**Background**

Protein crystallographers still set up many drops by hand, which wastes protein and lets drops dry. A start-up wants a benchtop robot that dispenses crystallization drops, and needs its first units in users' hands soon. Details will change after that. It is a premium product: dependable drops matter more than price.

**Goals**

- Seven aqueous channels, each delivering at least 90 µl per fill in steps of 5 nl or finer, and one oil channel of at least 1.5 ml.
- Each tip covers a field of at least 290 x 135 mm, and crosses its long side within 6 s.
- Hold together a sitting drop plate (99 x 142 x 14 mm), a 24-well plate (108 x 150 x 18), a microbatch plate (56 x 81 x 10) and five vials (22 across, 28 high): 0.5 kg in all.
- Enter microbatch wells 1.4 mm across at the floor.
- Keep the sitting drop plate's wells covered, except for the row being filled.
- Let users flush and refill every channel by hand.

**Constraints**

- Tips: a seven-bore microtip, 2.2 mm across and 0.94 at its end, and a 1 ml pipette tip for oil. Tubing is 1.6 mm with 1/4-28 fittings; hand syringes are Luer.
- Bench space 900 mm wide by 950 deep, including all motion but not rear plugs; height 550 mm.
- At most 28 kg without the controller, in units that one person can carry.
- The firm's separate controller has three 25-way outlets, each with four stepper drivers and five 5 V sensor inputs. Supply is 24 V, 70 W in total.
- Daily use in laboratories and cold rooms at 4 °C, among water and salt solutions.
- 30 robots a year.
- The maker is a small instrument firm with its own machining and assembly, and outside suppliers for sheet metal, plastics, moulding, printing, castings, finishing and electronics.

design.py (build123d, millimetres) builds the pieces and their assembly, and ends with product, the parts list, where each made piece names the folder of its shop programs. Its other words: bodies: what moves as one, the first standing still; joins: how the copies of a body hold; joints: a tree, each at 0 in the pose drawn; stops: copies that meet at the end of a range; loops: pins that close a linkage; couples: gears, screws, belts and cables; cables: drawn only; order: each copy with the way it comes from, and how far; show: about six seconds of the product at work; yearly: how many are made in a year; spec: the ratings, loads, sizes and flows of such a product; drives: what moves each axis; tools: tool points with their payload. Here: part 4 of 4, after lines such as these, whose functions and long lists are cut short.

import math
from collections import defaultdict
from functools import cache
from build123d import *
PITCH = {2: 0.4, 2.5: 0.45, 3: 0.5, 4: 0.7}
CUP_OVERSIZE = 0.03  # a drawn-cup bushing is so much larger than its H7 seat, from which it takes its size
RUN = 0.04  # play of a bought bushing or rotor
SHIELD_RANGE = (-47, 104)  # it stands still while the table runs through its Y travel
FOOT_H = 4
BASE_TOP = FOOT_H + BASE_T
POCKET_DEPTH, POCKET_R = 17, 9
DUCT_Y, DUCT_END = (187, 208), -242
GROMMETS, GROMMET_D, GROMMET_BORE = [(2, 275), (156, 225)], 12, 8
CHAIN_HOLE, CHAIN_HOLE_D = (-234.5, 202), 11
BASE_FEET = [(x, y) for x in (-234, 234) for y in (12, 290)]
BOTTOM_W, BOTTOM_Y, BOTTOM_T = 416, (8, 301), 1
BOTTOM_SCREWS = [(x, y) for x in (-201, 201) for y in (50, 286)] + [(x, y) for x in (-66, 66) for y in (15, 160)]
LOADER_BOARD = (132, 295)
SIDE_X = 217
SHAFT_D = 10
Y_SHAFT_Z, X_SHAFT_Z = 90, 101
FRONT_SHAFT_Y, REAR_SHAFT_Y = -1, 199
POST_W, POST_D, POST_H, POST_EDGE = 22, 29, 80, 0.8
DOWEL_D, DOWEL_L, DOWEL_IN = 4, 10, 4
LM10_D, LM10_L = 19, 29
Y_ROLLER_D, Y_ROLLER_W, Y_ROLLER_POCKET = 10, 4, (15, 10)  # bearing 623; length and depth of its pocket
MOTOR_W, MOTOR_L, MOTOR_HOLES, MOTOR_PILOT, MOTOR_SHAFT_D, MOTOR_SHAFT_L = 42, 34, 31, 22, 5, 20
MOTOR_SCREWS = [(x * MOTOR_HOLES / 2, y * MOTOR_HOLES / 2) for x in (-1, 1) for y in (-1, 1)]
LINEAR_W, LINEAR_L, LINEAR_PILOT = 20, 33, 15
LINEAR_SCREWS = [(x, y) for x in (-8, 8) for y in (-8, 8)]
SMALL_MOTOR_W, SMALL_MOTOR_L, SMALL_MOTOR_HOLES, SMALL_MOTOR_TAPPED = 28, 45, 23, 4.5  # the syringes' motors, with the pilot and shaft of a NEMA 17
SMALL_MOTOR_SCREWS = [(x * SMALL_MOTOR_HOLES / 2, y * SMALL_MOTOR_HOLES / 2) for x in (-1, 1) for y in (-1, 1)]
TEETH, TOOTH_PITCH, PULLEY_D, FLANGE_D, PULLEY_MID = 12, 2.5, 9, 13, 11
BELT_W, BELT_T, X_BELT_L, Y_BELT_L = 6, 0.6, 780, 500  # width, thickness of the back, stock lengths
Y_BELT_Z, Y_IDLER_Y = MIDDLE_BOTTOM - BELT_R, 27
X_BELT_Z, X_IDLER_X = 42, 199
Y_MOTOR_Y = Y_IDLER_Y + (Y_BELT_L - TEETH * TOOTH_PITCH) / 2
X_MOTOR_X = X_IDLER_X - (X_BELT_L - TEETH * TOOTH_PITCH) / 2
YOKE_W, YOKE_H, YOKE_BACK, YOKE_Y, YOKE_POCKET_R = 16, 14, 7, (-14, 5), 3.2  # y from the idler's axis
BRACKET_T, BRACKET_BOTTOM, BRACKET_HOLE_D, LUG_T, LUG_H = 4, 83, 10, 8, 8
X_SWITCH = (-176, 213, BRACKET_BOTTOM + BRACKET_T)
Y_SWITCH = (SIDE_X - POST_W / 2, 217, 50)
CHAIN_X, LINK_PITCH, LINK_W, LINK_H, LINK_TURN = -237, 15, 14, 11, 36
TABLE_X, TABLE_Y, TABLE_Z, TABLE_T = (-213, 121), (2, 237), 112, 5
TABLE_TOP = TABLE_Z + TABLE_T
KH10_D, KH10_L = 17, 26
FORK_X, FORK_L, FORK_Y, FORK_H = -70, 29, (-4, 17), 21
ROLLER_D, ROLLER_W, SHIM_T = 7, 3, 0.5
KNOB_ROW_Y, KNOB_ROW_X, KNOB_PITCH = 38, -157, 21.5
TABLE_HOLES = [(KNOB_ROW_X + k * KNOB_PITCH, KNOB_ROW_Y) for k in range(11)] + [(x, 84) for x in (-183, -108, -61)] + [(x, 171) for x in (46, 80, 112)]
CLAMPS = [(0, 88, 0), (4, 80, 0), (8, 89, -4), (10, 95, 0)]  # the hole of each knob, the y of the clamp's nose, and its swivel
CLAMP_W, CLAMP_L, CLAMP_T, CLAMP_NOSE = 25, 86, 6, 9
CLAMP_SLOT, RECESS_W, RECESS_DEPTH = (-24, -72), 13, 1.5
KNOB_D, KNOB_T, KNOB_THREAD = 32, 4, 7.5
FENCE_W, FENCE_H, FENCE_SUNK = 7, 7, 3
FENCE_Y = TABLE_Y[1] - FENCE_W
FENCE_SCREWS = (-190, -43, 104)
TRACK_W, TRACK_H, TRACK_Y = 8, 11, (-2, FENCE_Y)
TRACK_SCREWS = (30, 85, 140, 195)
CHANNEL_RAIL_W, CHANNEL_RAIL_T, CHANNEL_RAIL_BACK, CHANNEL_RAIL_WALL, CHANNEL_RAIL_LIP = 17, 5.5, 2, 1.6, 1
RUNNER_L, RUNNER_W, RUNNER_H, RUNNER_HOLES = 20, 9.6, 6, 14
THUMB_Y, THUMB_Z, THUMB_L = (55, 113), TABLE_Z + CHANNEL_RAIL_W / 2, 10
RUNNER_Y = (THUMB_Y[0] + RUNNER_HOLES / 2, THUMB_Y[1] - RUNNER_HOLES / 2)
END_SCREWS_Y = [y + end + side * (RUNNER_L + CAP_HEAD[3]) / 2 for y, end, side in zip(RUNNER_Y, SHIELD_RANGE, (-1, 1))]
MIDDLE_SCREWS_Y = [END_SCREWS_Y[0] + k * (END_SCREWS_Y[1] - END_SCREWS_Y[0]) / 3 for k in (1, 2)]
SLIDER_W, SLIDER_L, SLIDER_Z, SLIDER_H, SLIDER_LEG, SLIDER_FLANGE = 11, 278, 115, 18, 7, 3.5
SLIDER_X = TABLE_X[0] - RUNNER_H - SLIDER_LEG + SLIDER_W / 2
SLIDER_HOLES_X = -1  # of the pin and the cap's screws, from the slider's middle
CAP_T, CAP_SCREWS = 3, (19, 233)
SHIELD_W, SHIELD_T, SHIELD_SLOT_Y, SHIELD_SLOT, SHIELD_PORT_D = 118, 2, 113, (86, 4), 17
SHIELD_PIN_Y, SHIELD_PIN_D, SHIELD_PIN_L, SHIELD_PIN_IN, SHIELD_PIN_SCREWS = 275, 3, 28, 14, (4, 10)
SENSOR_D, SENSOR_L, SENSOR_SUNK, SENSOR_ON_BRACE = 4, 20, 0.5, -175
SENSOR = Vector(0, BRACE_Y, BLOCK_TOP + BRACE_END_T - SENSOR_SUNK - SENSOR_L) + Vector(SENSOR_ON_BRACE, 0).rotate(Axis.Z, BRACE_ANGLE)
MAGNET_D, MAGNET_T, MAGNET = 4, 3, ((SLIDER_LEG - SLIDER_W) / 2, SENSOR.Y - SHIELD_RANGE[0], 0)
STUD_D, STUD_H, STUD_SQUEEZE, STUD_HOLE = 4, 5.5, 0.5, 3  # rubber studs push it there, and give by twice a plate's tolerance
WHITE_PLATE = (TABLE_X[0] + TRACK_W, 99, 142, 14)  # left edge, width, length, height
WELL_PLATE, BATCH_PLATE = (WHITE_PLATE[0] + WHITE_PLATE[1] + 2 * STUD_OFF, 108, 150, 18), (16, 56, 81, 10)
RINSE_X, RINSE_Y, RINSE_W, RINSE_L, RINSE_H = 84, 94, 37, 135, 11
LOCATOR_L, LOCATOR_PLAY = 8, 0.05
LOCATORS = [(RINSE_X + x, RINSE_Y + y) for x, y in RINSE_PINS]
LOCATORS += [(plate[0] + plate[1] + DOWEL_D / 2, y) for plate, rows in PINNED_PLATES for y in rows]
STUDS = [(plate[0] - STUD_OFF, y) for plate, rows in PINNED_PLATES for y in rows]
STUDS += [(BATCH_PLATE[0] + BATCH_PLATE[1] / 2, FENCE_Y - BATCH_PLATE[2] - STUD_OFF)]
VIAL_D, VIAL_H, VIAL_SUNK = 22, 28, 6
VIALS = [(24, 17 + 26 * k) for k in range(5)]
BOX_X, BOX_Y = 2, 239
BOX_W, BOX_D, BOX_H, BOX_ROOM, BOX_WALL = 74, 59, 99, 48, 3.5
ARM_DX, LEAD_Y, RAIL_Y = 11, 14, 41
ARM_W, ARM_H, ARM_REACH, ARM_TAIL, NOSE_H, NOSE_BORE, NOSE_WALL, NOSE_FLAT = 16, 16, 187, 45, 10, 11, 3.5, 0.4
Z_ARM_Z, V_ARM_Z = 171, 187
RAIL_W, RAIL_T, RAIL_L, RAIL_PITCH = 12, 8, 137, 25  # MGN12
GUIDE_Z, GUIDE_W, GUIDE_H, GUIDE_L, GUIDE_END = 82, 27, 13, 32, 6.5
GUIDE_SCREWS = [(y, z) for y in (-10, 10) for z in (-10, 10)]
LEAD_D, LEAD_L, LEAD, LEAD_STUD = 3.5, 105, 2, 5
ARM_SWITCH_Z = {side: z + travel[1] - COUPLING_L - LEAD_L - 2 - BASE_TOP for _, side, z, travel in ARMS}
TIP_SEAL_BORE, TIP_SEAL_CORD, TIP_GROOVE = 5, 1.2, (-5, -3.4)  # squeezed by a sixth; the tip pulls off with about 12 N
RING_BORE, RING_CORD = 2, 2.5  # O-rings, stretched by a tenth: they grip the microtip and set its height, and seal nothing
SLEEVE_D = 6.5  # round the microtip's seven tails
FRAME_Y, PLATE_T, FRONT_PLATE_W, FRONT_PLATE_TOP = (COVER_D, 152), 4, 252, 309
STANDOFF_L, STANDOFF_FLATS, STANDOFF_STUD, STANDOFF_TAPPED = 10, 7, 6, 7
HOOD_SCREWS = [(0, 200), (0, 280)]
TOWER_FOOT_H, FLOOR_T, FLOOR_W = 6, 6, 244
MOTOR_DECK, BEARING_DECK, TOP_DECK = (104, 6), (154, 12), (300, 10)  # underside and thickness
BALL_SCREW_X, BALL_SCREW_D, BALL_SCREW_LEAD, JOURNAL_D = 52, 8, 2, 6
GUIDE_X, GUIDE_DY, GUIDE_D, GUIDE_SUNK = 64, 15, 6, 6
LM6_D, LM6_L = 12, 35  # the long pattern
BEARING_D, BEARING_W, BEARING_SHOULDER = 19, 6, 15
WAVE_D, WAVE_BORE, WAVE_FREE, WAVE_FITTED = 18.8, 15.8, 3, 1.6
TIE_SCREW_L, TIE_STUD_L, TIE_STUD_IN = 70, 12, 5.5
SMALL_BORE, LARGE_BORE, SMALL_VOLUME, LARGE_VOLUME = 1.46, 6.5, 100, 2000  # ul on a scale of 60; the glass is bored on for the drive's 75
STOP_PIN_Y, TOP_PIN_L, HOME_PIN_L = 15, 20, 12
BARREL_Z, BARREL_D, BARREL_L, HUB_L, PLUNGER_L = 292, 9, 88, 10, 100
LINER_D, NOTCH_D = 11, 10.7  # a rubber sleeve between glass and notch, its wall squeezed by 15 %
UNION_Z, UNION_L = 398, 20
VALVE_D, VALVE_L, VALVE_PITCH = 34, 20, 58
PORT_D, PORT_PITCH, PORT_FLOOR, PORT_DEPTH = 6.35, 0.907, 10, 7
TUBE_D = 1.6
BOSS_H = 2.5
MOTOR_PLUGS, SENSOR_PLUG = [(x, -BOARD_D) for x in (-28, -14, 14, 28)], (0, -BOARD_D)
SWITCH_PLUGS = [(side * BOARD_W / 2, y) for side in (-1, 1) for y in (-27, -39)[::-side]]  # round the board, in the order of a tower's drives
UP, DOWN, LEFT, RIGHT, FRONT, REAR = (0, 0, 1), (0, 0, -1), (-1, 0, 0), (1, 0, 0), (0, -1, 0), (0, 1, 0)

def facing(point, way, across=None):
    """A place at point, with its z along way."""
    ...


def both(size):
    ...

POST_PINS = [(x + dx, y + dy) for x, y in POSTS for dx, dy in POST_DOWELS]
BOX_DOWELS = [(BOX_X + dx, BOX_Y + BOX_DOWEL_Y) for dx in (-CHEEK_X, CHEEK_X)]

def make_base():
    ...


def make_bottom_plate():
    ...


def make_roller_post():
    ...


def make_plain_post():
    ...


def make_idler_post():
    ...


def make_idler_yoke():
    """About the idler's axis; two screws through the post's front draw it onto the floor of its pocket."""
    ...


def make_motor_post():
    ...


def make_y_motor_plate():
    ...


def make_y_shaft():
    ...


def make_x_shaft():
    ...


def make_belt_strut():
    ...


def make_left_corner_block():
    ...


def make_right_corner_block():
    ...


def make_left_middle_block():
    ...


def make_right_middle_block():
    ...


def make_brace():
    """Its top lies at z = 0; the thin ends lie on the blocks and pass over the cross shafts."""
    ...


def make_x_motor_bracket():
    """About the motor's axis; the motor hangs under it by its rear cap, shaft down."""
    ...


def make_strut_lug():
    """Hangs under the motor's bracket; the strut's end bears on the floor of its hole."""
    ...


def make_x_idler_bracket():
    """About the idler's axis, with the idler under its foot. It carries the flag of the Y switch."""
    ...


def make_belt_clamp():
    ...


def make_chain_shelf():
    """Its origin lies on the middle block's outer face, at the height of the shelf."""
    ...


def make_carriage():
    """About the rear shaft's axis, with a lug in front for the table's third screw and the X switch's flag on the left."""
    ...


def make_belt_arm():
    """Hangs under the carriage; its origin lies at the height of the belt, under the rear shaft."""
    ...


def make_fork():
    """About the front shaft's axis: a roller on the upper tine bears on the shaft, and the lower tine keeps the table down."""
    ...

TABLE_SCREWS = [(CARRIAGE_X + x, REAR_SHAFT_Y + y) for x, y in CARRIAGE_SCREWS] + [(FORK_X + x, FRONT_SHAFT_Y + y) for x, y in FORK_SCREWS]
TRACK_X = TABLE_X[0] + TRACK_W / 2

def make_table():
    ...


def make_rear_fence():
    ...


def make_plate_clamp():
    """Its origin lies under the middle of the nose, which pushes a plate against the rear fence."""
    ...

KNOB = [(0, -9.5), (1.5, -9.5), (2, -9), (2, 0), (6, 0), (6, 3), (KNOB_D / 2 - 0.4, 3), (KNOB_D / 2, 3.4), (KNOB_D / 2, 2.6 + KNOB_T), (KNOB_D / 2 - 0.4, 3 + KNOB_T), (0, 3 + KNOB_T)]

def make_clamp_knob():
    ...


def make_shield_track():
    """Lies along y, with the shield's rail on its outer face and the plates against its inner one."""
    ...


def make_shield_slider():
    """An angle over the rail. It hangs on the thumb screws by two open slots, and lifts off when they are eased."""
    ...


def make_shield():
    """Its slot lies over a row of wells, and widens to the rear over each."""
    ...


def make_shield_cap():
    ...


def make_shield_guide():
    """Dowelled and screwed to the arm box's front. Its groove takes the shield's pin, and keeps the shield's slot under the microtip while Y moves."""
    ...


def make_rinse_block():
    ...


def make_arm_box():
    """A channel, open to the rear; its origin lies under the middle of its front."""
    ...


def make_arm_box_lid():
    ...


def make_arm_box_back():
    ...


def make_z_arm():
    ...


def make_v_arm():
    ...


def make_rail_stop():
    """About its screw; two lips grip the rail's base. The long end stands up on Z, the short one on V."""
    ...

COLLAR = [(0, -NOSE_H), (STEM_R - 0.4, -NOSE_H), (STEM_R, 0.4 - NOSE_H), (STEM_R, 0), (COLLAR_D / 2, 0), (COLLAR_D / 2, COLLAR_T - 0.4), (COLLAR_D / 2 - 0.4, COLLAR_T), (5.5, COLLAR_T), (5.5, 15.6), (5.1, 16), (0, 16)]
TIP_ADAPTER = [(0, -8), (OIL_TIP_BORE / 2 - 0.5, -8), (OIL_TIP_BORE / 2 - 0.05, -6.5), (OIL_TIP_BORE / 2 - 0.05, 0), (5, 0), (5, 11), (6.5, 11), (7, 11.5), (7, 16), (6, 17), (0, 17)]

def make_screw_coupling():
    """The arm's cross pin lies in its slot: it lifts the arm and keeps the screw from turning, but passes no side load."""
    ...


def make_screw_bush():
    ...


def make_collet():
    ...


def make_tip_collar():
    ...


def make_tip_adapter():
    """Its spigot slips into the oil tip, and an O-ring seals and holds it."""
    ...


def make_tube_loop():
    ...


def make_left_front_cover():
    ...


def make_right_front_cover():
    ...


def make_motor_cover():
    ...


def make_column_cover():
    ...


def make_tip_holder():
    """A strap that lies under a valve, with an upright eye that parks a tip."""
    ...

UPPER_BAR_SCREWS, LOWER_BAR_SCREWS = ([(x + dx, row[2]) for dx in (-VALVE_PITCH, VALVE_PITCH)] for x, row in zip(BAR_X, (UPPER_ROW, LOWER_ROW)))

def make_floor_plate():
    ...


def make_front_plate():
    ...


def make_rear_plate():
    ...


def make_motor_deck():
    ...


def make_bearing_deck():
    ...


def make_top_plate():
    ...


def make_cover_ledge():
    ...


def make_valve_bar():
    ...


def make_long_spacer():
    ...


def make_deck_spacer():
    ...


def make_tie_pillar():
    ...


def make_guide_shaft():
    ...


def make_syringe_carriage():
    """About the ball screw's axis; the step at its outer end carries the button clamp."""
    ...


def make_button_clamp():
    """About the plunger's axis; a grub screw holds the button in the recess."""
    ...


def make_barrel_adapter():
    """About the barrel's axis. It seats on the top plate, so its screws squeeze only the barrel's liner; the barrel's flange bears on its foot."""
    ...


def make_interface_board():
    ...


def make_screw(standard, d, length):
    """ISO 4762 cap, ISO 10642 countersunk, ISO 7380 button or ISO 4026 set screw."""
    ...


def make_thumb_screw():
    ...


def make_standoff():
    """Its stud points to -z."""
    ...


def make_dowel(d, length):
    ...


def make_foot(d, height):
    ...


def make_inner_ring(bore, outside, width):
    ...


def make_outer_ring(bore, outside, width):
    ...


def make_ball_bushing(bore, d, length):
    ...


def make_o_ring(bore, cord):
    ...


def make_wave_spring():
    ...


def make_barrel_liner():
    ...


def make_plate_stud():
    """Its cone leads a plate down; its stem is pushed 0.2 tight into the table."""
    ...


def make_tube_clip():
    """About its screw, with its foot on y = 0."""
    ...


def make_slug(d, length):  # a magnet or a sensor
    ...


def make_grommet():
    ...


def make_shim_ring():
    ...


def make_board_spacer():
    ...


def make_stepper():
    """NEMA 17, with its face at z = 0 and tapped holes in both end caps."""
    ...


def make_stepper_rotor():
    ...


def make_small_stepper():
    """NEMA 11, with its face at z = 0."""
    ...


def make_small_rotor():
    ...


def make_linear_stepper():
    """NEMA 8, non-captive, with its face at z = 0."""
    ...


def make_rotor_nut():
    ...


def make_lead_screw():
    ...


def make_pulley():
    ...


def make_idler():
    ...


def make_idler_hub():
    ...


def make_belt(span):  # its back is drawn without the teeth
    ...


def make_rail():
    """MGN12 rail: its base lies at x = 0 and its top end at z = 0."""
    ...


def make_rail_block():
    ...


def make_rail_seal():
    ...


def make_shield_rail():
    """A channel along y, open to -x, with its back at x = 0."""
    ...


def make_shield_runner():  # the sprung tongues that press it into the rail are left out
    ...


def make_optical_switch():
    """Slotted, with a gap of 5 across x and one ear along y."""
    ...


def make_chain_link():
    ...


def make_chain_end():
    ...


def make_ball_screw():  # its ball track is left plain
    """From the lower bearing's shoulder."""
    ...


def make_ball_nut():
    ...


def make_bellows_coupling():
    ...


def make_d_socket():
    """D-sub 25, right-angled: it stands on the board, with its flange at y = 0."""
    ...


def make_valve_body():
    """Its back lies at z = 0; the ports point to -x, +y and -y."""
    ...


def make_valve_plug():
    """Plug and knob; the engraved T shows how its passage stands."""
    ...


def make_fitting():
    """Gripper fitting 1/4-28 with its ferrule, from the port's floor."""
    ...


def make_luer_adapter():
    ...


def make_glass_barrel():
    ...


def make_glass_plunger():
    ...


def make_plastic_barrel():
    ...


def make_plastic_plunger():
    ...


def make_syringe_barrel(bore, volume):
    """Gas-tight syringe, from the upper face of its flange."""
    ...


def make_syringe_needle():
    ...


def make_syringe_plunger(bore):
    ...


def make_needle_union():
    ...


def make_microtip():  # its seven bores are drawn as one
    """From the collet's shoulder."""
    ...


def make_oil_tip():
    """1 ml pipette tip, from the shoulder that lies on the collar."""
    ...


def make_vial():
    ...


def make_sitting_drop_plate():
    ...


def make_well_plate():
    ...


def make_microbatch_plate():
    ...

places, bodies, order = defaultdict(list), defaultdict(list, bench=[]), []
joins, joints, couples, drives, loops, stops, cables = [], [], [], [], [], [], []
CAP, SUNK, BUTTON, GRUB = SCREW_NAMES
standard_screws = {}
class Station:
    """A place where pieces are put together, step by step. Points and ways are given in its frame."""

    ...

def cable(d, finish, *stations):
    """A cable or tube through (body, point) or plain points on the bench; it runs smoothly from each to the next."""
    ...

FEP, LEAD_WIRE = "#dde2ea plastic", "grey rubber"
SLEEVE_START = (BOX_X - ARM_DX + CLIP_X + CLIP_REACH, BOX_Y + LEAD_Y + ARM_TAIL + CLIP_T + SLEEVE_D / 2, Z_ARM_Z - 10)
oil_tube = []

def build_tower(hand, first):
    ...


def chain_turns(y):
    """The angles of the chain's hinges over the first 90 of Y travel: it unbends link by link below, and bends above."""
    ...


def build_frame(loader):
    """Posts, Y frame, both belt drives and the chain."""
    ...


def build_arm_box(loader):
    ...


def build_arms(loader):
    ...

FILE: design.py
def build_table(loader):
    table, shield = loader.within(Location(), "X"), loader.within(Location(), "shield")
    group = table.aside("fork").within(Location((FORK_X, FRONT_SHAFT_Y, X_SHAFT_Z)))
    axle_z = SHAFT_D / 2 + ROLLER_D / 2
    group.one("Fork")
    group.one("Shim ring", facing((0, ROLLER_W / 2, axle_z), REAR), FRONT, 12)
    place = facing((0, -ROLLER_W / 2, axle_z), REAR)
    _, roller = group.put([group.copy("Bearing 683 inner", place), group.copy("Bearing 683 outer", place, "roller")], FRONT, 12)
    group.screws(BUTTON, 3, 10, [(0, -ROLLER_W / 2, axle_z)], FRONT)
    group.joint("roller", "hinge", "X", (0, 0, axle_z), REAR)
    couples.append({"follows": "roller", "drive": "X", "between": [roller, "X shaft-2"], "friction": True})
    table.put(["@fork"], REAR, 20)

    group = table.aside("table")
    plate = group.one("Table", (0, 0, TABLE_Z))
    group.fit(f"Dowel 4x{LOCATOR_L}", [(x, y, TABLE_Z) for x, y in LOCATORS], UP, 8, plate)
    group.fit("Plate stud", [(x, y, TABLE_TOP) for x, y in STUDS], UP, 8, plate)
    group.one("Shield track", (TRACK_X, 0, TABLE_TOP))
    group.screws(SUNK, 3, 12, [(TRACK_X, y, TABLE_Z) for y in TRACK_SCREWS], DOWN)
    group.one("Rear fence", (0, FENCE_Y + FENCE_W / 2, TABLE_TOP))
    group.screws(CAP, 2.5, 8, [(x, FENCE_Y + FENCE_W / 2, TABLE_TOP + FENCE_H - FENCE_SUNK) for x in FENCE_SCREWS], UP)
    table.put(["@table"], UP, 30)
    table.screws(SUNK, 3, 10, [(x, y, TABLE_TOP) for x, y in TABLE_SCREWS], UP)
    rail, *runners = table.put([table.copy("Shield rail", (TABLE_X[0], 0, THUMB_Z)), *[shield.copy("Shield runner", (TABLE_X[0], y, THUMB_Z)) for y in RUNNER_Y]], LEFT, 20)
    table.screws(SUNK, 3, 8, [(TABLE_X[0] - CHANNEL_RAIL_BACK, y, THUMB_Z) for y in MIDDLE_SCREWS_Y], LEFT)
    end_screws = table.screws(CAP, 3, 8, [(TABLE_X[0] - CHANNEL_RAIL_BACK, y, THUMB_Z) for y in END_SCREWS_Y], LEFT)

    # Two studs between the large plates push one against the track and the other against its pins, and a clamp pushes each against the fence.
    # Three studs hold the microbatch plate to its pins and the fence, and the rinse block drops over its pins, so the two clamps in front of them stand parked.
    for piece, (x, _, length, _) in (("Sitting drop plate", WHITE_PLATE), ("Well plate", WELL_PLATE), ("Microbatch plate", BATCH_PLATE)):
        table.one(piece, (x, FENCE_Y - length, TABLE_TOP), UP, 20, plate, "rests")
    rinse = table.one("Rinse block", (RINSE_X, RINSE_Y, TABLE_TOP), UP, 20, plate, "rests")
    table.fit("Vial", [(RINSE_X + x, RINSE_Y + y, TABLE_TOP + RINSE_H - VIAL_SUNK) for x, y in VIALS], UP, 15, rinse, "rests")
    table.fit("Plate clamp", [Location((*TABLE_HOLES[k], TABLE_TOP), (0, 0, swivel)) * Location((0, y - KNOB_ROW_Y, 0)) for k, y, swivel in CLAMPS], UP, 12)
    table.fit("Clamp knob", [(*TABLE_HOLES[k], TABLE_TOP + CLAMP_T - RECESS_DEPTH) for k, *_ in CLAMPS], UP, 14)

    group, top, holes_x = shield.aside("shield"), SLIDER_Z + SLIDER_H, SLIDER_X + SLIDER_HOLES_X
    slider = group.one("Shield slider", (SLIDER_X, 0, SLIDER_Z))
    group.one("Shield magnet", Vector(SLIDER_X, 0, SLIDER_Z) + MAGNET, DOWN, 8, slider, "glue")
    group.one("Shield pin", facing((holes_x, SHIELD_PIN_Y, SLIDER_Z + SHIELD_PIN_IN), DOWN), DOWN, 15)
    group.screws(GRUB, 3, 3, [(holes_x - SHIELD_PIN_D / 2 - 3, SHIELD_PIN_Y, SLIDER_Z + z) for z in SHIELD_PIN_SCREWS], LEFT)
    group.one("Shield", (SLIDER_X, 0, top))
    group.one("Shield cap", (SLIDER_X, 0, top + SHIELD_T))
    group.screws(SUNK, 3, 10, [(holes_x, y, top + SHIELD_T + CAP_T) for y in CAP_SCREWS], UP)
    shield.put(["@shield"], UP, 30)
    shield.fit("Thumb screw", [facing((SLIDER_X - SLIDER_W / 2, y, THUMB_Z), LEFT) for y in THUMB_Y], LEFT, 15)
    # The thumb screws stay tight in a run. The runners' preload, about 3 N, keeps the shield where the hand or its guide has left it.
    # Before a run the operator slides it forward to its stop, which lines the pin up with the guide. The pin enters and leaves the guide at Y = 0 only,
    # so the guide leaves it there too. The magnet crosses the sensor at X = 63; if it isn't seen, the controller stops X at 80, 11 short of the Z rail.
    loader.joint("shield", "slide", "X", (TABLE_X[0] - CHANNEL_RAIL_BACK, THUMB_Y[0], THUMB_Z), REAR, range=list(SHIELD_RANGE), holds_by=[runners[0], rail])
    stops.extend({"joint": "shield", "at": at, "between": pair} for at, *pair in zip(SHIELD_RANGE, runners, end_screws))


def wire_loader(board, chain):
    duct = sum(DUCT_Y) / 2
    (box_x, box_y), (right_x, right_y) = GROMMETS
    y_motor, z_motor, v_motor, x_motor = (board.plug(p) for p in MOTOR_PLUGS)
    x_switch, y_switch, v_switch, z_switch = (board.plug(p) for p in SWITCH_PLUGS)
    sensor = board.plug(SENSOR_PLUG)
    ahead = lambda p: (p[0], p[1] - 6, p[2])
    up_through = lambda x, y: [(x, y, 19), (x, y, 31)]
    cable(3, LEAD_WIRE, y_motor, ahead(y_motor), *up_through(right_x - 1.5, right_y + 0.5), (right_x, 234, 46), (160, 256, 52), (SIDE_X - POST_W / 2 - BRACKET_T - MOTOR_L, Y_MOTOR_Y, 54))
    cable(2, LEAD_WIRE, y_switch, (y_switch[0] + 4, y_switch[1] - 1, y_switch[2]), (186, 244, 9), (176, 227, 8), (163, right_y, 10), *up_through(right_x + 2, right_y), (168, 227, 39), (190, 221, 38), (Y_SWITCH[0] - 2, Y_SWITCH[1], Y_SWITCH[2] - 6.5))
    for side, motor, switch in ((-1, z_motor, z_switch), (1, v_motor, v_switch)):
        x, switch_z = BOX_X + side * ARM_DX, BASE_TOP + ARM_SWITCH_Z[side]
        cable(2.5, LEAD_WIRE, motor, ahead(motor), (90, duct + 3, 16 + side * 1.5), (55, duct + 3, 16 + side * 1.5), (box_x + side * 4, 250, 12), (box_x + side * 3, box_y - 5, 10), *up_through(box_x + side * 1.4, box_y + 1.4), (box_x + side * 2, box_y, 60), (box_x + side * 2.5, 264, 80), (x - side * 6, 259, BASE_TOP + BOX_H - LINEAR_L))
        cable(2, LEAD_WIRE, switch, (switch[0] - 6, switch[1] - 1, switch[2]), (75, 232, 12 + side), (74, duct + 10, 11 + side), (58, duct + 7, 11 + side), (box_x + side * 2, 250, 8), (box_x + side * 1.2, box_y - 7, 12), *up_through(box_x + side * 1.2, box_y - 1.5), (box_x + side * 1.5, box_y - 6, 48), (x - side * 7, 248, switch_z - 12), (x - side * 6, BOX_Y + BOX_WALL + 2, switch_z - 3))
    for d, dx, in_base, on_frame in (
        (3, 2.2, [x_motor, ahead(x_motor), (102, duct + 4, 14), (84, duct - 3, 14)], [(-212, 197, 61), (X_MOTOR_X - MOTOR_W / 2, REAR_SHAFT_Y - 3, 70)]),
        (2, -2.6, [x_switch, (x_switch[0] + 6, x_switch[1] - 1, x_switch[2]), (190, 258, 12), (190, 212, 12), (176, duct - 5, 12), (150, duct - 7, 12)], [(-210, 202, 57), (-202, 210, 62), (-201, 222, 74), (-193, 227, 87), (-180, 226, 90), (X_SWITCH[0], X_SWITCH[1] + 6.5, X_SWITCH[2] + 2)]),
        (2, -0.4, [sensor, ahead(sensor), (126, 214, 11), (108, duct + 1, 9), (60, duct + 1, 9)], [(-213, 196, 56), (-202, 189, 57), (-200, 175, 63), (-180, 171, 71), (SENSOR.X - 3, SENSOR.Y, SENSOR.Z - 11), tuple(SENSOR - (0, 0, 3)), tuple(SENSOR)]),
    ):
        y = in_base[-1][1]
        inside = [(body, (x + dx, y, z)) for body, (x, y, z) in chain]
        out = [(CHAIN_X + dx, 208, 78), (CHAIN_X + dx, 216, 69), (CHAIN_X + dx + 1, 207, 59), (-229, 200, 58), *on_frame]
        cable(d, LEAD_WIRE, *in_base, (-205, y, 13), (CHAIN_X + 11, 199 + dx, 13), (CHAIN_HOLE[0] + dx, CHAIN_HOLE[1], 24), *inside, *[("Y", p) for p in out])

    z_x, v_x, tip_y = BOX_X - ARM_DX, BOX_X + ARM_DX, BOX_Y + LEAD_Y - ARM_REACH
    top = Z_ARM_Z + NOSE_H + 14
    x, y, _ = SLEEVE_START
    arch = [SLEEVE_START, *[(x, y, Z_ARM_Z + ARM_H + z) for z in (-3, 1)], (x, y - 9, 214), (z_x + 6.5, 231, 265), (z_x, 150, 286), (z_x, 84, 246), (z_x, tip_y, top + 8), (z_x, tip_y, top)]
    cable(SLEEVE_D, FEP, *[("Z", p) for p in arch])
    top = V_ARM_Z + NOSE_H + COLLAR[-1][1] + 14 + TIP_ADAPTER[-1][1]
    cable(TUBE_D, FEP, *oil_tube, (60, 340, 22), (v_x, 318, 110), ("V", (v_x, 303, 212)), ("V", (v_x, 236, 267)), ("V", (v_x, 138, 286)), ("V", (v_x, 80, 264)), ("V", (v_x, tip_y, top + 3)), ("V", (v_x, tip_y, top)))


def build_loader():
    loader = Station()
    base = loader.one("Base", (0, 0, FOOT_H))
    loader.fit("Loader foot", [(x, y, FOOT_H) for x, y in BASE_FEET], DOWN, 10, base, "glue")
    loader.fit("Dowel 4x10", [(x, y, BASE_TOP - DOWEL_IN) for x, y in POST_PINS + BOX_DOWELS], UP, 10, base)
    loader.fit("Grommet", [(x, y, BASE_TOP) for x, y in GROMMETS], UP, 10, base, "snap")
    chain = build_frame(loader)
    build_arm_box(loader)
    build_table(loader)
    build_arms(loader)
    board = loader.within(Location((*LOADER_BOARD, FOOT_H + POCKET_DEPTH - BOSS_H), (0, 180, 0)))
    board.board()
    loader.one("Bottom plate", (0, 0, FOOT_H - BOTTOM_T), DOWN)
    loader.screws(BUTTON, 3, 6, [(x, y, FOOT_H - BOTTOM_T) for x, y in BOTTOM_SCREWS], DOWN)
    wire_loader(board, chain)


# Set screws, the pillars' studs, the X idler's and the roller's axles and the lead screws' studs go in with medium thread lock.
build_tower("left", 1)
build_tower("right", 5)
build_loader()

if __name__ == "__main__":
    assembly = Compound(children=[
        *[place * make_base() for place in places["Base"]],  # Base
        *[place * make_plain_post() for place in places["Plain post"]],  # Plain post
        *[place * make_idler_post() for place in places["Idler post"]],  # Idler post
        *[place * make_motor_post() for place in places["Motor post"]],  # Motor post
        *[place * make_roller_post() for place in places["Roller post"]],  # Roller post
        *[place * make_left_corner_block() for place in places["Left corner block"]],  # Left corner block
        *[place * make_right_corner_block() for place in places["Right corner block"]],  # Right corner block
        *[place * make_left_middle_block() for place in places["Left middle block"]],  # Left middle block
        *[place * make_right_middle_block() for place in places["Right middle block"]],  # Right middle block
        *[place * make_brace() for place in places["Brace"]],  # Brace

        *[place * make_x_idler_bracket() for place in places["X idler bracket"]],  # X idler bracket
        *[place * make_belt_clamp() for place in places["Belt clamp"]],  # Belt clamp
        *[place * make_chain_shelf() for place in places["Chain shelf"]],  # Chain shelf
        *[place * make_carriage() for place in places["Carriage"]],  # Carriage
        *[place * make_belt_arm() for place in places["Belt arm"]],  # Belt arm
        *[place * make_fork() for place in places["Fork"]],  # Fork
        *[place * make_table() for place in places["Table"]],  # Table
        *[place * make_rear_fence() for place in places["Rear fence"]],  # Rear fence
        *[place * make_plate_clamp() for place in places["Plate clamp"]],  # Plate clamp
        *[place * make_shield_track() for place in places["Shield track"]],  # Shield track
        *[place * make_shield_slider() for place in places["Shield slider"]],  # Shield slider
        *[place * make_shield_cap() for place in places["Shield cap"]],  # Shield cap
        *[place * make_shield_guide() for place in places["Shield guide"]],  # Shield guide
        *[place * make_arm_box() for place in places["Arm box"]],  # Arm box
        *[place * make_arm_box_lid() for place in places["Arm box lid"]],  # Arm box lid
        *[place * make_z_arm() for place in places["Z arm"]],  # Z arm
        *[place * make_v_arm() for place in places["V arm"]],  # V arm
        *[place * make_screw_coupling() for place in places["Screw coupling"]],  # Screw coupling
        *[place * make_motor_deck() for place in places["Motor deck"]],  # Motor deck
        *[place * make_bearing_deck() for place in places["Bearing deck"]],  # Bearing deck
        *[place * make_top_plate() for place in places["Top plate"]],  # Top plate
        *[place * make_deck_spacer() for place in places["Deck spacer"]],  # Deck spacer
        *[place * make_tie_pillar() for place in places["Tie pillar"]],  # Tie pillar
        *[place * make_cover_ledge() for place in places["Cover ledge"]],  # Cover ledge
        *[place * make_syringe_carriage() for place in places["Syringe carriage"]],  # Syringe carriage
        *[place * make_button_clamp() for place in places["Button clamp"]],  # Button clamp
        *[place * make_barrel_adapter() for place in places["Barrel adapter"]],  # Barrel adapter
        *[place * make_bottom_plate() for place in places["Bottom plate"]],  # Bottom plate
        *[place * make_y_motor_plate() for place in places["Y motor plate"]],  # Y motor plate
        *[place * make_arm_box_back() for place in places["Arm box back"]],  # Arm box back
        *[place * make_floor_plate() for place in places["Floor plate"]],  # Floor plate
        *[place * make_front_plate() for place in places["Front plate"]],  # Front plate
        *[place * make_rear_plate() for place in places["Rear plate"]],  # Rear plate
        *[place * make_valve_bar() for place in places["Valve bar"]],  # Valve bar
        *[place * make_x_motor_bracket() for place in places["X motor bracket"]],  # X motor bracket
        *[place * make_idler_yoke() for place in places["Idler yoke"]],  # Idler yoke
        *[place * make_strut_lug() for place in places["Strut lug"]],  # Strut lug
        *[place * make_belt_strut() for place in places["Belt strut"]],  # Belt strut
        *[place * make_rail_stop() for place in places["Rail stop"]],  # Rail stop
        *[place * make_long_spacer() for place in places["Long spacer"]],  # Long spacer
        *[place * make_y_shaft() for place in places["Y shaft"]],  # Y shaft
        *[place * make_x_shaft() for place in places["X shaft"]],  # X shaft
        *[place * make_guide_shaft() for place in places["Guide shaft"]],  # Guide shaft
        *[place * make_clamp_knob() for place in places["Clamp knob"]],  # Clamp knob
        *[place * make_collet() for place in places["Collet"]],  # Collet
        *[place * make_tip_collar() for place in places["Tip collar"]],  # Tip collar
        *[place * make_tube_loop() for place in places["Tube loop"]],  # Tube loop
        *[place * make_rinse_block() for place in places["Rinse block"]],  # Rinse block
        *[place * make_tip_holder() for place in places["Tip holder"]],  # Tip holder
        *[place * make_tip_adapter() for place in places["Tip adapter"]],  # Tip adapter
        *[place * make_screw_bush() for place in places["Screw bush"]],  # Screw bush
        *[place * make_shield() for place in places["Shield"]],  # Shield
        *[place * make_left_front_cover() for place in places["Left front cover"]],  # Left front cover
        *[place * make_right_front_cover() for place in places["Right front cover"]],  # Right front cover
        *[place * make_motor_cover() for place in places["Motor cover"]],  # Motor cover
        *[place * make_column_cover() for place in places["Column cover"]],  # Column cover
        *[place * make_interface_board() for place in places["Interface board"]],  # Interface board
        *[place * make_screw(BUTTON, 3, 10) for place in places["Button screw M3x10"]],  # Button screw M3x10
        *[place * make_screw(CAP, 3, 10) for place in places["Cap screw M3x10"]],  # Cap screw M3x10
        *[place * make_screw(SUNK, 4, 10) for place in places["Countersunk screw M4x10"]],  # Countersunk screw M4x10
        *[place * make_screw(CAP, 3, 20) for place in places["Cap screw M3x20"]],  # Cap screw M3x20
        *[place * make_screw(BUTTON, 3, 8) for place in places["Button screw M3x8"]],  # Button screw M3x8
        *[place * make_screw(BUTTON, 4, 8) for place in places["Button screw M4x8"]],  # Button screw M4x8
        *[place * make_screw(SUNK, 4, 12) for place in places["Countersunk screw M4x12"]],  # Countersunk screw M4x12
        *[place * make_screw(GRUB, 3, 4) for place in places["Set screw M3x4"]],  # Set screw M3x4
        *[place * make_screw(SUNK, 3, 16) for place in places["Countersunk screw M3x16"]],  # Countersunk screw M3x16
        *[place * make_screw(CAP, 2.5, 25) for place in places["Cap screw M2.5x25"]],  # Cap screw M2.5x25
        *[place * make_screw(CAP, 2.5, 30) for place in places["Cap screw M2.5x30"]],  # Cap screw M2.5x30
        *[place * make_screw(BUTTON, 3, 6) for place in places["Button screw M3x6"]],  # Button screw M3x6
        *[place * make_screw(CAP, 4, 20) for place in places["Cap screw M4x20"]],  # Cap screw M4x20
        *[place * make_screw(GRUB, 3, 6) for place in places["Set screw M3x6"]],  # Set screw M3x6
        *[place * make_screw(CAP, 2.5, 10) for place in places["Cap screw M2.5x10"]],  # Cap screw M2.5x10
        *[place * make_screw(CAP, 3, 8) for place in places["Cap screw M3x8"]],  # Cap screw M3x8
        *[place * make_screw(CAP, 3, 25) for place in places["Cap screw M3x25"]],  # Cap screw M3x25
        *[place * make_screw(SUNK, 3, 30) for place in places["Countersunk screw M3x30"]],  # Countersunk screw M3x30
        *[place * make_screw(CAP, 3, 16) for place in places["Cap screw M3x16"]],  # Cap screw M3x16
        *[place * make_screw(SUNK, 3, 12) for place in places["Countersunk screw M3x12"]],  # Countersunk screw M3x12
        *[place * make_screw(CAP, 3, 12) for place in places["Cap screw M3x12"]],  # Cap screw M3x12
        *[place * make_screw(CAP, 4, 16) for place in places["Cap screw M4x16"]],  # Cap screw M4x16
        *[place * make_screw(CAP, 4, TIE_SCREW_L) for place in places["Cap screw M4x70"]],  # Cap screw M4x70
        *[place * make_screw(GRUB, 4, TIE_STUD_L) for place in places["Set screw M4x12"]],  # Set screw M4x12
        *[place * make_screw(SUNK, 2, 8) for place in places["Countersunk screw M2x8"]],  # Countersunk screw M2x8
        *[place * make_screw(SUNK, 3, 10) for place in places["Countersunk screw M3x10"]],  # Countersunk screw M3x10
        *[place * make_screw(SUNK, 3, 8) for place in places["Countersunk screw M3x8"]],  # Countersunk screw M3x8
        *[place * make_screw(CAP, 2.5, 8) for place in places["Cap screw M2.5x8"]],  # Cap screw M2.5x8
        *[place * make_screw(GRUB, 3, 3) for place in places["Set screw M3x3"]],  # Set screw M3x3
        *[place * make_screw(SUNK, 2.5, 8) for place in places["Countersunk screw M2.5x8"]],  # Countersunk screw M2.5x8
        *[place * make_standoff() for place in places["Standoff"]],  # Standoff
        *[place * make_dowel(4, LOCATOR_L) for place in places["Dowel 4x8"]],  # Dowel 4x8
        *[place * make_dowel(4, 10) for place in places["Dowel 4x10"]],  # Dowel 4x10
        *[place * make_dowel(4, HOME_PIN_L) for place in places["Dowel 4x12"]],  # Dowel 4x12
        *[place * make_dowel(4, TOP_PIN_L) for place in places["Dowel 4x20"]],  # Dowel 4x20
        *[place * make_dowel(3, YOKE_W) for place in places["Dowel 3x16"]],  # Dowel 3x16
        *[place * make_dowel(3, 20) for place in places["Dowel 3x20"]],  # Dowel 3x20
        *[place * make_dowel(3, POST_W) for place in places["Dowel 3x22"]],  # Dowel 3x22
        *[place * make_dowel(SHIELD_PIN_D, SHIELD_PIN_L) for place in places["Shield pin"]],  # Shield pin
        *[place * make_inner_ring(3, ROLLER_D, ROLLER_W) for place in places["Bearing 683 inner"]],  # Bearing 683 inner
        *[place * make_outer_ring(3, ROLLER_D, ROLLER_W) for place in places["Bearing 683 outer"]],  # Bearing 683 outer
        *[place * make_inner_ring(3, Y_ROLLER_D, Y_ROLLER_W) for place in places["Bearing 623 inner"]],  # Bearing 623 inner
        *[place * make_outer_ring(3, Y_ROLLER_D, Y_ROLLER_W) for place in places["Bearing 623 outer"]],  # Bearing 623 outer
        *[place * make_inner_ring(JOURNAL_D, BEARING_D, BEARING_W) for place in places["Bearing 626 inner"]],  # Bearing 626 inner
        *[place * make_outer_ring(JOURNAL_D, BEARING_D, BEARING_W) for place in places["Bearing 626 outer"]],  # Bearing 626 outer
        *[place * make_foot(20, FOOT_H) for place in places["Loader foot"]],  # Loader foot
        *[place * make_foot(20, TOWER_FOOT_H) for place in places["Tower foot"]],  # Tower foot
        *[place * make_o_ring(RING_BORE, RING_CORD) for place in places["Height ring"]],  # Height ring
        *[place * make_o_ring(TIP_SEAL_BORE, TIP_SEAL_CORD) for place in places["Tip seal"]],  # Tip seal
        *[place * make_wave_spring() for place in places["Wave spring"]],  # Wave spring
        *[place * make_barrel_liner() for place in places["Barrel liner"]],  # Barrel liner
        *[place * make_plate_stud() for place in places["Plate stud"]],  # Plate stud
        *[place * make_tube_clip() for place in places["Tube clip"]],  # Tube clip
        *[place * make_thumb_screw() for place in places["Thumb screw"]],  # Thumb screw
        *[place * make_grommet() for place in places["Grommet"]],  # Grommet
        *[place * make_shim_ring() for place in places["Shim ring"]],  # Shim ring
        *[place * make_board_spacer() for place in places["Board spacer"]],  # Board spacer
        *[place * make_ball_bushing(SHAFT_D, LM10_D, LM10_L) for place in places["Bushing LM10UU"]],  # Bushing LM10UU
        *[place * make_ball_bushing(SHAFT_D, KH10_D + CUP_OVERSIZE, KH10_L) for place in places["Bushing KH1026"]],  # Bushing KH1026
        *[place * make_ball_bushing(GUIDE_D, LM6_D, LM6_L) for place in places["Bushing LM6LUU"]],  # Bushing LM6LUU
        *[place * make_stepper() for place in places["Table motor"]],  # Table motor
        *[place * make_stepper_rotor() for place in places["Table motor rotor"]],  # Table motor rotor
        *[place * make_small_stepper() for place in places["Syringe motor"]],  # Syringe motor
        *[place * make_small_rotor() for place in places["Syringe motor rotor"]],  # Syringe motor rotor
        *[place * make_linear_stepper() for place in places["Linear stepper"]],  # Linear stepper
        *[place * make_rotor_nut() for place in places["Rotor nut"]],  # Rotor nut
        *[place * make_lead_screw() for place in places["Lead screw"]],  # Lead screw
        *[place * make_pulley() for place in places["Pulley"]],  # Pulley
        *[place * make_idler() for place in places["Idler"]],  # Idler
        *[place * make_idler_hub() for place in places["Idler hub"]],  # Idler hub
        *[place * make_belt(X_IDLER_X - X_MOTOR_X) for place in places["X belt"]],  # X belt
        *[place * make_belt(Y_MOTOR_Y - Y_IDLER_Y) for place in places["Y belt"]],  # Y belt
        *[place * make_rail() for place in places["Rail"]],  # Rail
        *[place * make_rail_block() for place in places["Rail block"]],  # Rail block
        *[place * make_rail_seal() for place in places["Rail seal"]],  # Rail seal
        *[place * make_shield_rail() for place in places["Shield rail"]],  # Shield rail
        *[place * make_shield_runner() for place in places["Shield runner"]],  # Shield runner
        *[place * make_optical_switch() for place in places["Optical switch"]],  # Optical switch
        *[place * make_slug(SENSOR_D, SENSOR_L) for place in places["Shield sensor"]],  # Shield sensor
        *[place * make_slug(MAGNET_D, MAGNET_T) for place in places["Shield magnet"]],  # Shield magnet
        *[place * make_chain_link() for place in places["Chain link"]],  # Chain link
        *[place * make_chain_end() for place in places["Chain end"]],  # Chain end
        *[place * make_ball_screw() for place in places["Ball screw"]],  # Ball screw
        *[place * make_ball_nut() for place in places["Ball nut"]],  # Ball nut
        *[place * make_bellows_coupling() for place in places["Bellows coupling"]],  # Bellows coupling
        *[place * make_d_socket() for place in places["D socket"]],  # D socket
        *[place * make_valve_body() for place in places["Valve body"]],  # Valve body
        *[place * make_valve_plug() for place in places["Valve plug"]],  # Valve plug
        *[place * make_fitting() for place in places["Green fitting"]],  # Green fitting
        *[place * make_fitting() for place in places["Red fitting"]],  # Red fitting
        *[place * make_fitting() for place in places["Blue fitting"]],  # Blue fitting
        *[place * make_fitting() for place in places["Yellow fitting"]],  # Yellow fitting
        *[place * make_fitting() for place in places["Purple fitting"]],  # Purple fitting
        *[place * make_fitting() for place in places["Orange fitting"]],  # Orange fitting
        *[place * make_fitting() for place in places["White fitting"]],  # White fitting
        *[place * make_fitting() for place in places["Black fitting"]],  # Black fitting
        *[place * make_luer_adapter() for place in places["Luer adapter"]],  # Luer adapter
        *[place * make_needle_union() for place in places["Needle union"]],  # Needle union
        *[place * make_syringe_barrel(SMALL_BORE, SMALL_VOLUME) for place in places["Small barrel"]],  # Small barrel
        *[place * make_syringe_needle() for place in places["Small needle"]],  # Small needle
        *[place * make_syringe_plunger(SMALL_BORE) for place in places["Small plunger"]],  # Small plunger
        *[place * make_syringe_barrel(LARGE_BORE, LARGE_VOLUME) for place in places["Large barrel"]],  # Large barrel
        *[place * make_syringe_needle() for place in places["Large needle"]],  # Large needle
        *[place * make_syringe_plunger(LARGE_BORE) for place in places["Large plunger"]],  # Large plunger
        *[place * make_glass_barrel() for place in places["Glass barrel"]],  # Glass barrel
        *[place * make_glass_plunger() for place in places["Glass plunger"]],  # Glass plunger
        *[place * make_plastic_barrel() for place in places["Plastic barrel"]],  # Plastic barrel
        *[place * make_plastic_plunger() for place in places["Plastic plunger"]],  # Plastic plunger
        *[place * make_microtip() for place in places["Microtip"]],  # Microtip
        *[place * make_oil_tip() for place in places["Oil tip"]],  # Oil tip
        *[place * make_vial() for place in places["Vial"]],  # Vial
        *[place * make_sitting_drop_plate() for place in places["Sitting drop plate"]],  # Sitting drop plate
        *[place * make_well_plate() for place in places["Well plate"]],  # Well plate
        *[place * make_microbatch_plate() for place in places["Microbatch plate"]],  # Microbatch plate
    ])


# ---------------------------------------------------------------- product

def thread(d, start, way, length, male=False, pitch=None):
    return {"male": male, "d": d, "pitch": pitch or PITCH[d], "from": list(start), "to": [s + w * length for s, w in zip(start, way)]}


def made(names, material, finish):
    return {name: {"folder": name.lower().replace(" ", "_"), "material": material, "finish": finish} for name in names}


def bought(what, material, finish, **more):
    return {"bought": what, "material": material, "finish": finish, **more}


ALUMINIUM, SHEET, BLACK = "aluminium 6061-T6", "aluminium 5052-H32", "black anodised"
TABLE_MOTOR = "stepper motor NEMA 17, 1.8 deg, 0.53 A, 0.26 N m, 24 V drive, tapped at both ends"
SYRINGE_MOTOR = "stepper motor NEMA 11, 45 long, 1.8 deg, 0.67 A, 0.095 N m, 24 V drive"
LINEAR_MOTOR = "linear stepper motor NEMA 8, 0.4 A, 24 V drive, with lead screw 3.5 x 2"
RAIL, BALL_SCREW, IDLER = f"linear guide MGN12H, preloaded, with rail {RAIL_L}", f"ball screw 8 x {BALL_SCREW_LEAD} with preloaded flanged nut and machined ends", "belt idler T2.5, 12 teeth, with ball bearing"
VALVE, CHAIN = "three-port PTFE plug valve, 1/4-28", "energy chain 11 x 14, pitch 15, with tie-down end brackets"
SHIELD_SLIDE = f"low-profile linear guide 17, rail {TRACK_Y[1] - TRACK_Y[0]}, with two preloaded carriages"
MOTOR_THREADS = [thread(3, (x, y, z), way, 5) for x, y in MOTOR_SCREWS for z, way in ((0, DOWN), (-MOTOR_L, UP))]
PORT_THREAD = thread(PORT_D, (0, 0, 0), UP, 9, True, PORT_PITCH)
FITTING_COLOURS = {"Green": "#1fa83c", "Red": "#e8301e", "Blue": "#1868e0", "Yellow": "#f5dc1e", "Purple": "#8c2aa8", "Orange": "#fa8420", "White": "#f4f4f0", "Black": "#141414"}

pieces = {
    **made(["Base", "Plain post", "Idler post", "Motor post", "Left corner block", "Right corner block", "Left middle block", "Right middle block", "Brace",
            "X idler bracket", "Belt clamp", "Chain shelf", "Carriage", "Belt arm", "Fork", "Table", "Rear fence", "Plate clamp", "Shield track", "Shield slider", "Shield cap", "Shield guide",
            "Arm box", "Arm box lid", "Z arm", "V arm", "Screw coupling", "Motor deck", "Bearing deck", "Top plate", "Cover ledge", "Syringe carriage", "Button clamp",
            "Barrel adapter", "Idler yoke", "Strut lug", "Rail stop", "Roller post", "Deck spacer", "Tie pillar"], ALUMINIUM, BLACK),
    **made(["Bottom plate", "Y motor plate", "Arm box back", "Floor plate", "Front plate", "Rear plate", "Valve bar"], SHEET, BLACK),
    **made(["X motor bracket", "Long spacer"], ALUMINIUM, "aluminium"),
    **made(["Y shaft", "X shaft", "Guide shaft"], "hardened shaft steel", "chrome"),
    **made(["Clamp knob", "Collet", "Tip collar", "Belt strut"], "stainless steel 303", "stainless steel"),
    **made(["Tube loop"], "stainless steel 304", "stainless steel"),
    **made(["Rinse block", "Tip holder", "Tip adapter", "Screw bush"], "acetal (POM)", "white plastic"),
    **made(["Shield"], "acrylic", "clear"),
    **made(["Left front cover", "Right front cover"], "ABS", "#8e9091 plastic"),
    **made(["Motor cover", "Column cover"], "ABS", "black plastic"),
    **made(["Interface board"], "FR4", "green plastic"),
    **{name: {"bought": what, "finish": "blackened steel" if what.startswith((CAP, GRUB)) and "M2.5" not in what or "M2x" in what else "stainless steel"} for name, what in standard_screws.items()},
    **{f"Dowel {size}": {"bought": f"ISO2338 {size}"} for size in ("4x8", "4x10", "4x12", "4x20", "3x16", "3x20", "3x22")},
    "Shield pin": {"bought": f"ISO2338 {SHIELD_PIN_D}x{SHIELD_PIN_L}", "finish": "brass"},
    "Shield magnet": {"bought": f"MAGNET {MAGNET_D}x{MAGNET_T}"},
    **{f"Bearing {size} {ring}": {"bought": f"BEARING {size}"} for size in (683, 623, 626) for ring in ("inner", "outer")},
    "Loader foot": {"bought": f"FOOT 20x{FOOT_H}"},
    "Tower foot": {"bought": f"FOOT 20x{TOWER_FOOT_H}"},
    "Height ring": {"bought": f"ORING {RING_BORE}x{RING_CORD}"},
    "Tip seal": {"bought": f"ORING {TIP_SEAL_BORE}x{TIP_SEAL_CORD}"},
    "Wave spring": bought(f"wave spring for bearing 626, free height {WAVE_FREE}, 53 N at {WAVE_FITTED}", "spring steel", "steel", grams=0.5),
    "Barrel liner": bought(f"EPDM sleeve {BARREL_D} x {LINER_D} x {TOP_DECK[1]}, 60 Shore A", "rubber EPDM", "black rubber"),
    "Plate stud": bought(f"conical push-in rubber buffer {STUD_D} x {STUD_H}, for a hole of {STUD_HOLE}, 50 Shore A", "rubber EPDM", "black rubber"),
    "Tube clip": bought(f"nylon P-clip for a bundle of {SLEEVE_D}, M3", "PA6", "black plastic"),
    "Standoff": bought(f"hexagon standoff M4 x {STANDOFF_L}, male and female", "steel", "zinc steel", threads=[thread(4, (0, 0, 0), DOWN, STANDOFF_STUD, True), thread(4, (0, 0, STANDOFF_L), DOWN, STANDOFF_TAPPED)]),
    "Thumb screw": bought(f"knurled thumb screw M3 x {THUMB_L}", "stainless steel", "stainless steel", threads=[thread(3, (0, 0, -THUMB_L), UP, THUMB_L, True)]),
    "Grommet": bought(f"rubber grommet, hole {GROMMET_D}, bore {GROMMET_BORE}, panel 6", "rubber", "black rubber"),
    "Shim ring": bought("shim ring 3 x 4.5 x 0.5", "stainless steel", "stainless steel"),
    "Board spacer": bought("nylon spacer 6 x 3.2 x 4", "PA6", "white plastic"),
    "Bushing LM10UU": bought("linear ball bushing LM10UU", "steel", "steel", grams=30),
    "Bushing KH1026": bought("linear ball bushing KH1026", "steel", "steel", grams=15),
    "Bushing LM6LUU": bought("linear ball bushing LM6LUU", "steel", "steel", grams=16),
    "Table motor": bought(TABLE_MOTOR, "steel", "aluminium", grams=175, threads=MOTOR_THREADS),
    "Table motor rotor": bought(TABLE_MOTOR, "steel", "steel", grams=55),
    "Syringe motor": bought(SYRINGE_MOTOR, "steel", "aluminium", grams=100, threads=[thread(2.5, (x, y, 0), DOWN, SMALL_MOTOR_TAPPED) for x, y in SMALL_MOTOR_SCREWS]),
    "Syringe motor rotor": bought(SYRINGE_MOTOR, "steel", "steel", grams=40),
    "Linear stepper": bought(LINEAR_MOTOR, "steel", "aluminium", grams=50, threads=[thread(2, (x, y, 0), DOWN, 4) for x, y in LINEAR_SCREWS]),
    "Rotor nut": bought(LINEAR_MOTOR, "steel", "steel", grams=10),
    "Lead screw": bought(LINEAR_MOTOR, "stainless steel", "stainless steel", grams=7, threads=[thread(3, (0, 0, 0), UP, LEAD_STUD, True)]),
    "Pulley": bought("timing pulley T2.5, 12 teeth, bore 5", "aluminium", "aluminium", threads=[thread(3, (FLANGE_D / 2, 0, 3.5), LEFT, 4)]),
    "Idler": bought(IDLER, "aluminium", "aluminium"),
    "Idler hub": bought(IDLER, "steel", "steel"),
    "X belt": bought(f"endless toothed belt T2.5 x 6, {X_BELT_L} long", "rubber", "black rubber"),
    "Y belt": bought(f"endless toothed belt T2.5 x 6, {Y_BELT_L} long", "rubber", "black rubber"),
    "Rail": bought(RAIL, "stainless steel", "stainless steel", grams=86),
    "Rail block": bought(RAIL, "stainless steel", "stainless steel", grams=46, threads=[thread(3, (GUIDE_H, y, z), LEFT, 4) for y, z in GUIDE_SCREWS]),
    "Rail seal": bought(RAIL, "acetal (POM)", "#b8452c plastic"),
    "Shield rail": bought(SHIELD_SLIDE, "aluminium", BLACK),
    "Shield runner": bought(SHIELD_SLIDE, "acetal (POM)", "black plastic", threads=[thread(3, (-RUNNER_H, y, 0), RIGHT, RUNNER_H - CHANNEL_RAIL_BACK - RUN / 2) for y in both(RUNNER_HOLES)]),
    "Optical switch": bought("slotted optical switch 5 V, gap 5", "PC", "black plastic"),
    "Shield sensor": bought(f"Hall effect sensor 5 V, open collector, smooth barrel {SENSOR_D} x {SENSOR_L}", "stainless steel", "stainless steel", grams=2),
    "Chain link": bought(CHAIN, "PA6", "black plastic"),
    "Chain end": bought(CHAIN, "PA6", "black plastic"),
    "Ball screw": bought(BALL_SCREW, "steel", "steel", grams=60),
    "Ball nut": bought(BALL_SCREW, "steel", "steel", grams=20),
    "Bellows coupling": bought("bellows coupling 19 x 25 with clamp hubs, bores 5 and 6", "aluminium", "aluminium", grams=14),
    "D socket": bought("D-sub 25 socket, right-angled", "PBT-GF30", "steel", grams=14),
    "Valve body": bought(VALVE, "PTFE", "white plastic", threads=[thread(PORT_D, (x * PORT_FLOOR, y * PORT_FLOOR, VALVE_L / 2), (x, y, 0), PORT_DEPTH, pitch=PORT_PITCH) for x, y, _ in (LEFT, REAR, FRONT)]),
    "Valve plug": bought(VALVE, "PTFE", "#1c1c1e plastic", grams=10),
    **{f"{name} fitting": bought(f"gripper fitting 1/4-28 for tube 1.6, {name.lower()}", "PP", f"{colour} plastic", threads=[PORT_THREAD]) for name, colour in FITTING_COLOURS.items()},
    "Luer adapter": bought("Luer adapter, female to 1/4-28", "PP", "#e6e8ec plastic", threads=[thread(PORT_D, (0, 0, 0), UP, PORT_DEPTH, True, PORT_PITCH)]),
    "Needle union": bought("needle union 1/4-28", "PTFE", "white plastic", threads=[thread(PORT_D, (0, 0, UNION_L), DOWN, 9, pitch=PORT_PITCH)]),
    **{f"{size} {part}": bought(f"gas-tight syringe {volume}", material, finish) for size, volume in (("Small", "100 ul"), ("Large", "2 ml"))
       for part, material, finish in (("barrel", "glass", "clear"), ("needle", "stainless steel", "stainless steel"), ("plunger", "stainless steel", "stainless steel" if size == "Small" else "blackened steel"))},
    "Glass barrel": bought("ground glass syringe 5 ml", "glass", "clear"),
    "Glass plunger": bought("ground glass syringe 5 ml", "glass", "#c9ccd6 plastic", grams=12),
    "Plastic barrel": bought("plastic syringe 10 ml", "PP", "clear"),
    "Plastic plunger": bought("plastic syringe 10 ml", "PP", "white plastic"),
    "Microtip": bought("seven-bore microtip, its tails heat-set to an arch", "PTFE", FEP),
    "Oil tip": bought("pipette tip 1 ml", "PP", FEP),
    "Vial": bought("glass vial 22 x 28", "glass", "clear", prop=True),
    "Sitting drop plate": bought("24-well sitting drop plate", "PP", "#e4e4e4 plastic", prop=True),
    "Well plate": bought("24-well crystallization plate", "PS", "clear", prop=True),
    "Microbatch plate": bought("72-well microbatch plate", "PS", "clear", prop=True),
}
pieces["Clamp knob"]["threads"] = [thread(4, (0, 0, KNOB[0][1]), UP, KNOB_THREAD, True)]
pieces["Table"]["threads"] = [thread(4, (x, y, 0), UP, TABLE_T) for x, y in TABLE_HOLES]
for name, spots in (("Front plate", UPPER_BAR_SCREWS), ("Rear plate", HOOD_SCREWS)):
    pieces[name]["threads"] = [thread(4, (x, z, 0), UP, PLATE_T) for x, z in spots]


def to_row(y, guided=False):
    return {"Y": y, **chain_turns(y), **({"shield": SHIELD_RANGE[0] - y} if guided else {})}


def push(mm, numbers):
    return {f"syringe {n}": mm for n in numbers}


product = {
    "name": "Protein crystallization robot",
    "yearly": 30,
    "pieces": pieces,
    "bodies": bodies,
    "joins": joins,
    "joints": joints,
    "stops": stops,
    "loops": loops,
    "couples": couples,
    "drives": drives,
    "tools": [
        {"on": "Table-1", "at": [sum(TABLE_X) / 2, sum(TABLE_Y) / 2, TABLE_TOP], "payload_kg": 0.5},
        {"on": "Microtip-1", "at": [BOX_X - ARM_DX, BOX_Y + LEAD_Y - ARM_REACH, Z_ARM_Z + NOSE_H - 42], "payload_kg": 0.05},
        {"on": "Oil tip-1", "at": [BOX_X + ARM_DX, BOX_Y + LEAD_Y - ARM_REACH, V_ARM_Z + NOSE_H + COLLAR[-1][1] - 63], "payload_kg": 0.05},
    ],
    # The controller stands in a case of its own: it holds the mains fuse and earth, the twelve drivers and the stop button that cuts them,
    # and feeds each of the three units through its D socket.
    # Motor rail: 24 V from the controller's chopper drivers, four wires a motor, passed straight through the interface board.
    #   Loader J2 Y motor 0.53 A, J3 Z motor 0.4 A, J4 V motor 0.4 A, J5 X motor 0.53 A (through the chain); towers J2 to J5 syringe motors 0.4 A.
    #   The syringe motors run in eighth steps: 800 a millimetre, 48,000 for a syringe's volume.
    #   They are rated 0.67 A, so whichever of the three cables goes into whichever unit, no motor gets more than its rating.
    # Sensor rail: 5 V, 0.1 A from the controller; the board buffers each switch and sends it back on a pin of its own.
    #   Loader J6 X switch (through the chain), J7 Y switch, J8 V switch, J9 Z switch, J10 shield sensor (through the chain).
    #   Towers J6 to J9 the home switches of the four syringes, on which the controller checks its step count; J10 is spare.
    # The same board serves all three units. Its coding switch, set once before the covers go on, grounds two identity pins:
    #   1 in the left tower, 2 in the right, both in the loader. The controller enables no driver until each cable reads its own unit.
    # J2 to J9 are JST PH. J10 is a JST XH, so that no switch's lead fits it: its pin 1 carries 5 V with no lamp resistor.
    # Each lead ends in a keyed plug, which is not drawn
    # There are no brakes, encoders or fans. The other cables are the FEP tubes of the eight channels.
    "cables": cables,
    "order": order,
    "show": [
        # The operator slides the shield to its stop; the arms rise, and the table runs the shield's pin into its guide.
        {"move": {"shield": SHIELD_RANGE[0], "Z": 20, "V": 19}, "seconds": 0.35},
        {"move": {"X": 162}, "seconds": 0.5},
        # The guide holds the shield while the plate moves under it, and drops are laid through its slot in two rows.
        {"move": to_row(-30, True), "seconds": 0.15, "steady": True},
        {"move": to_row(-58.5, True), "seconds": 0.15, "steady": True},
        {"move": {**to_row(-81.5, True), "X": 185}, "seconds": 0.2, "steady": True},
        {"move": {"Z": -9.5}, "seconds": 0.25},
        {"move": push(20, (1, 2, 3, 5)), "seconds": 0.35},
        {"move": {"Z": 20}, "seconds": 0.25},
        {"move": {**to_row(-58.5, True), "X": 162}, "seconds": 0.25},
        {"move": {"Z": -9.5}, "seconds": 0.25},
        {"move": {**push(45, (1, 2, 3, 5)), **push(30, (4, 6, 7))}, "seconds": 0.4},
        {"move": {"Z": 30}, "seconds": 0.25},
        # The guide brings the shield back to its stop before the pin leaves it.
        {"move": to_row(-30, True), "seconds": 0.1, "steady": True},
        {"move": to_row(0, True), "seconds": 0.1, "steady": True},
        {"move": {"X": 55}, "seconds": 0.25, "steady": True},
        # Oil is drawn from its vial and put into a well.
        {"move": {**to_row(-30), "X": -45}, "seconds": 0.25, "steady": True},
        {"move": {**to_row(-45), "X": -95}, "seconds": 0.15, "steady": True},
        {"move": {"V": -22}, "seconds": 0.25},
        {"move": {"syringe 8": -50}, "seconds": 0.3},
        {"move": {"V": 19}, "seconds": 0.25},
        {"move": {**to_row(-54.5), "X": 73.5}, "seconds": 0.5},
        {"move": {"V": -26}, "seconds": 0.25},
        {"move": {"syringe 8": 0}, "seconds": 0.3},
        # Two valves are turned, and their syringes refill with water.
        {"move": {"V": 19, "upper valve 1": 180, "upper valve 5": 180}, "seconds": 0.3},
        {"move": push(0, (1, 5)), "seconds": 0.4},
    ],
    "spec": {"grams": 22000, "volts": 24, "watts": 70},
}
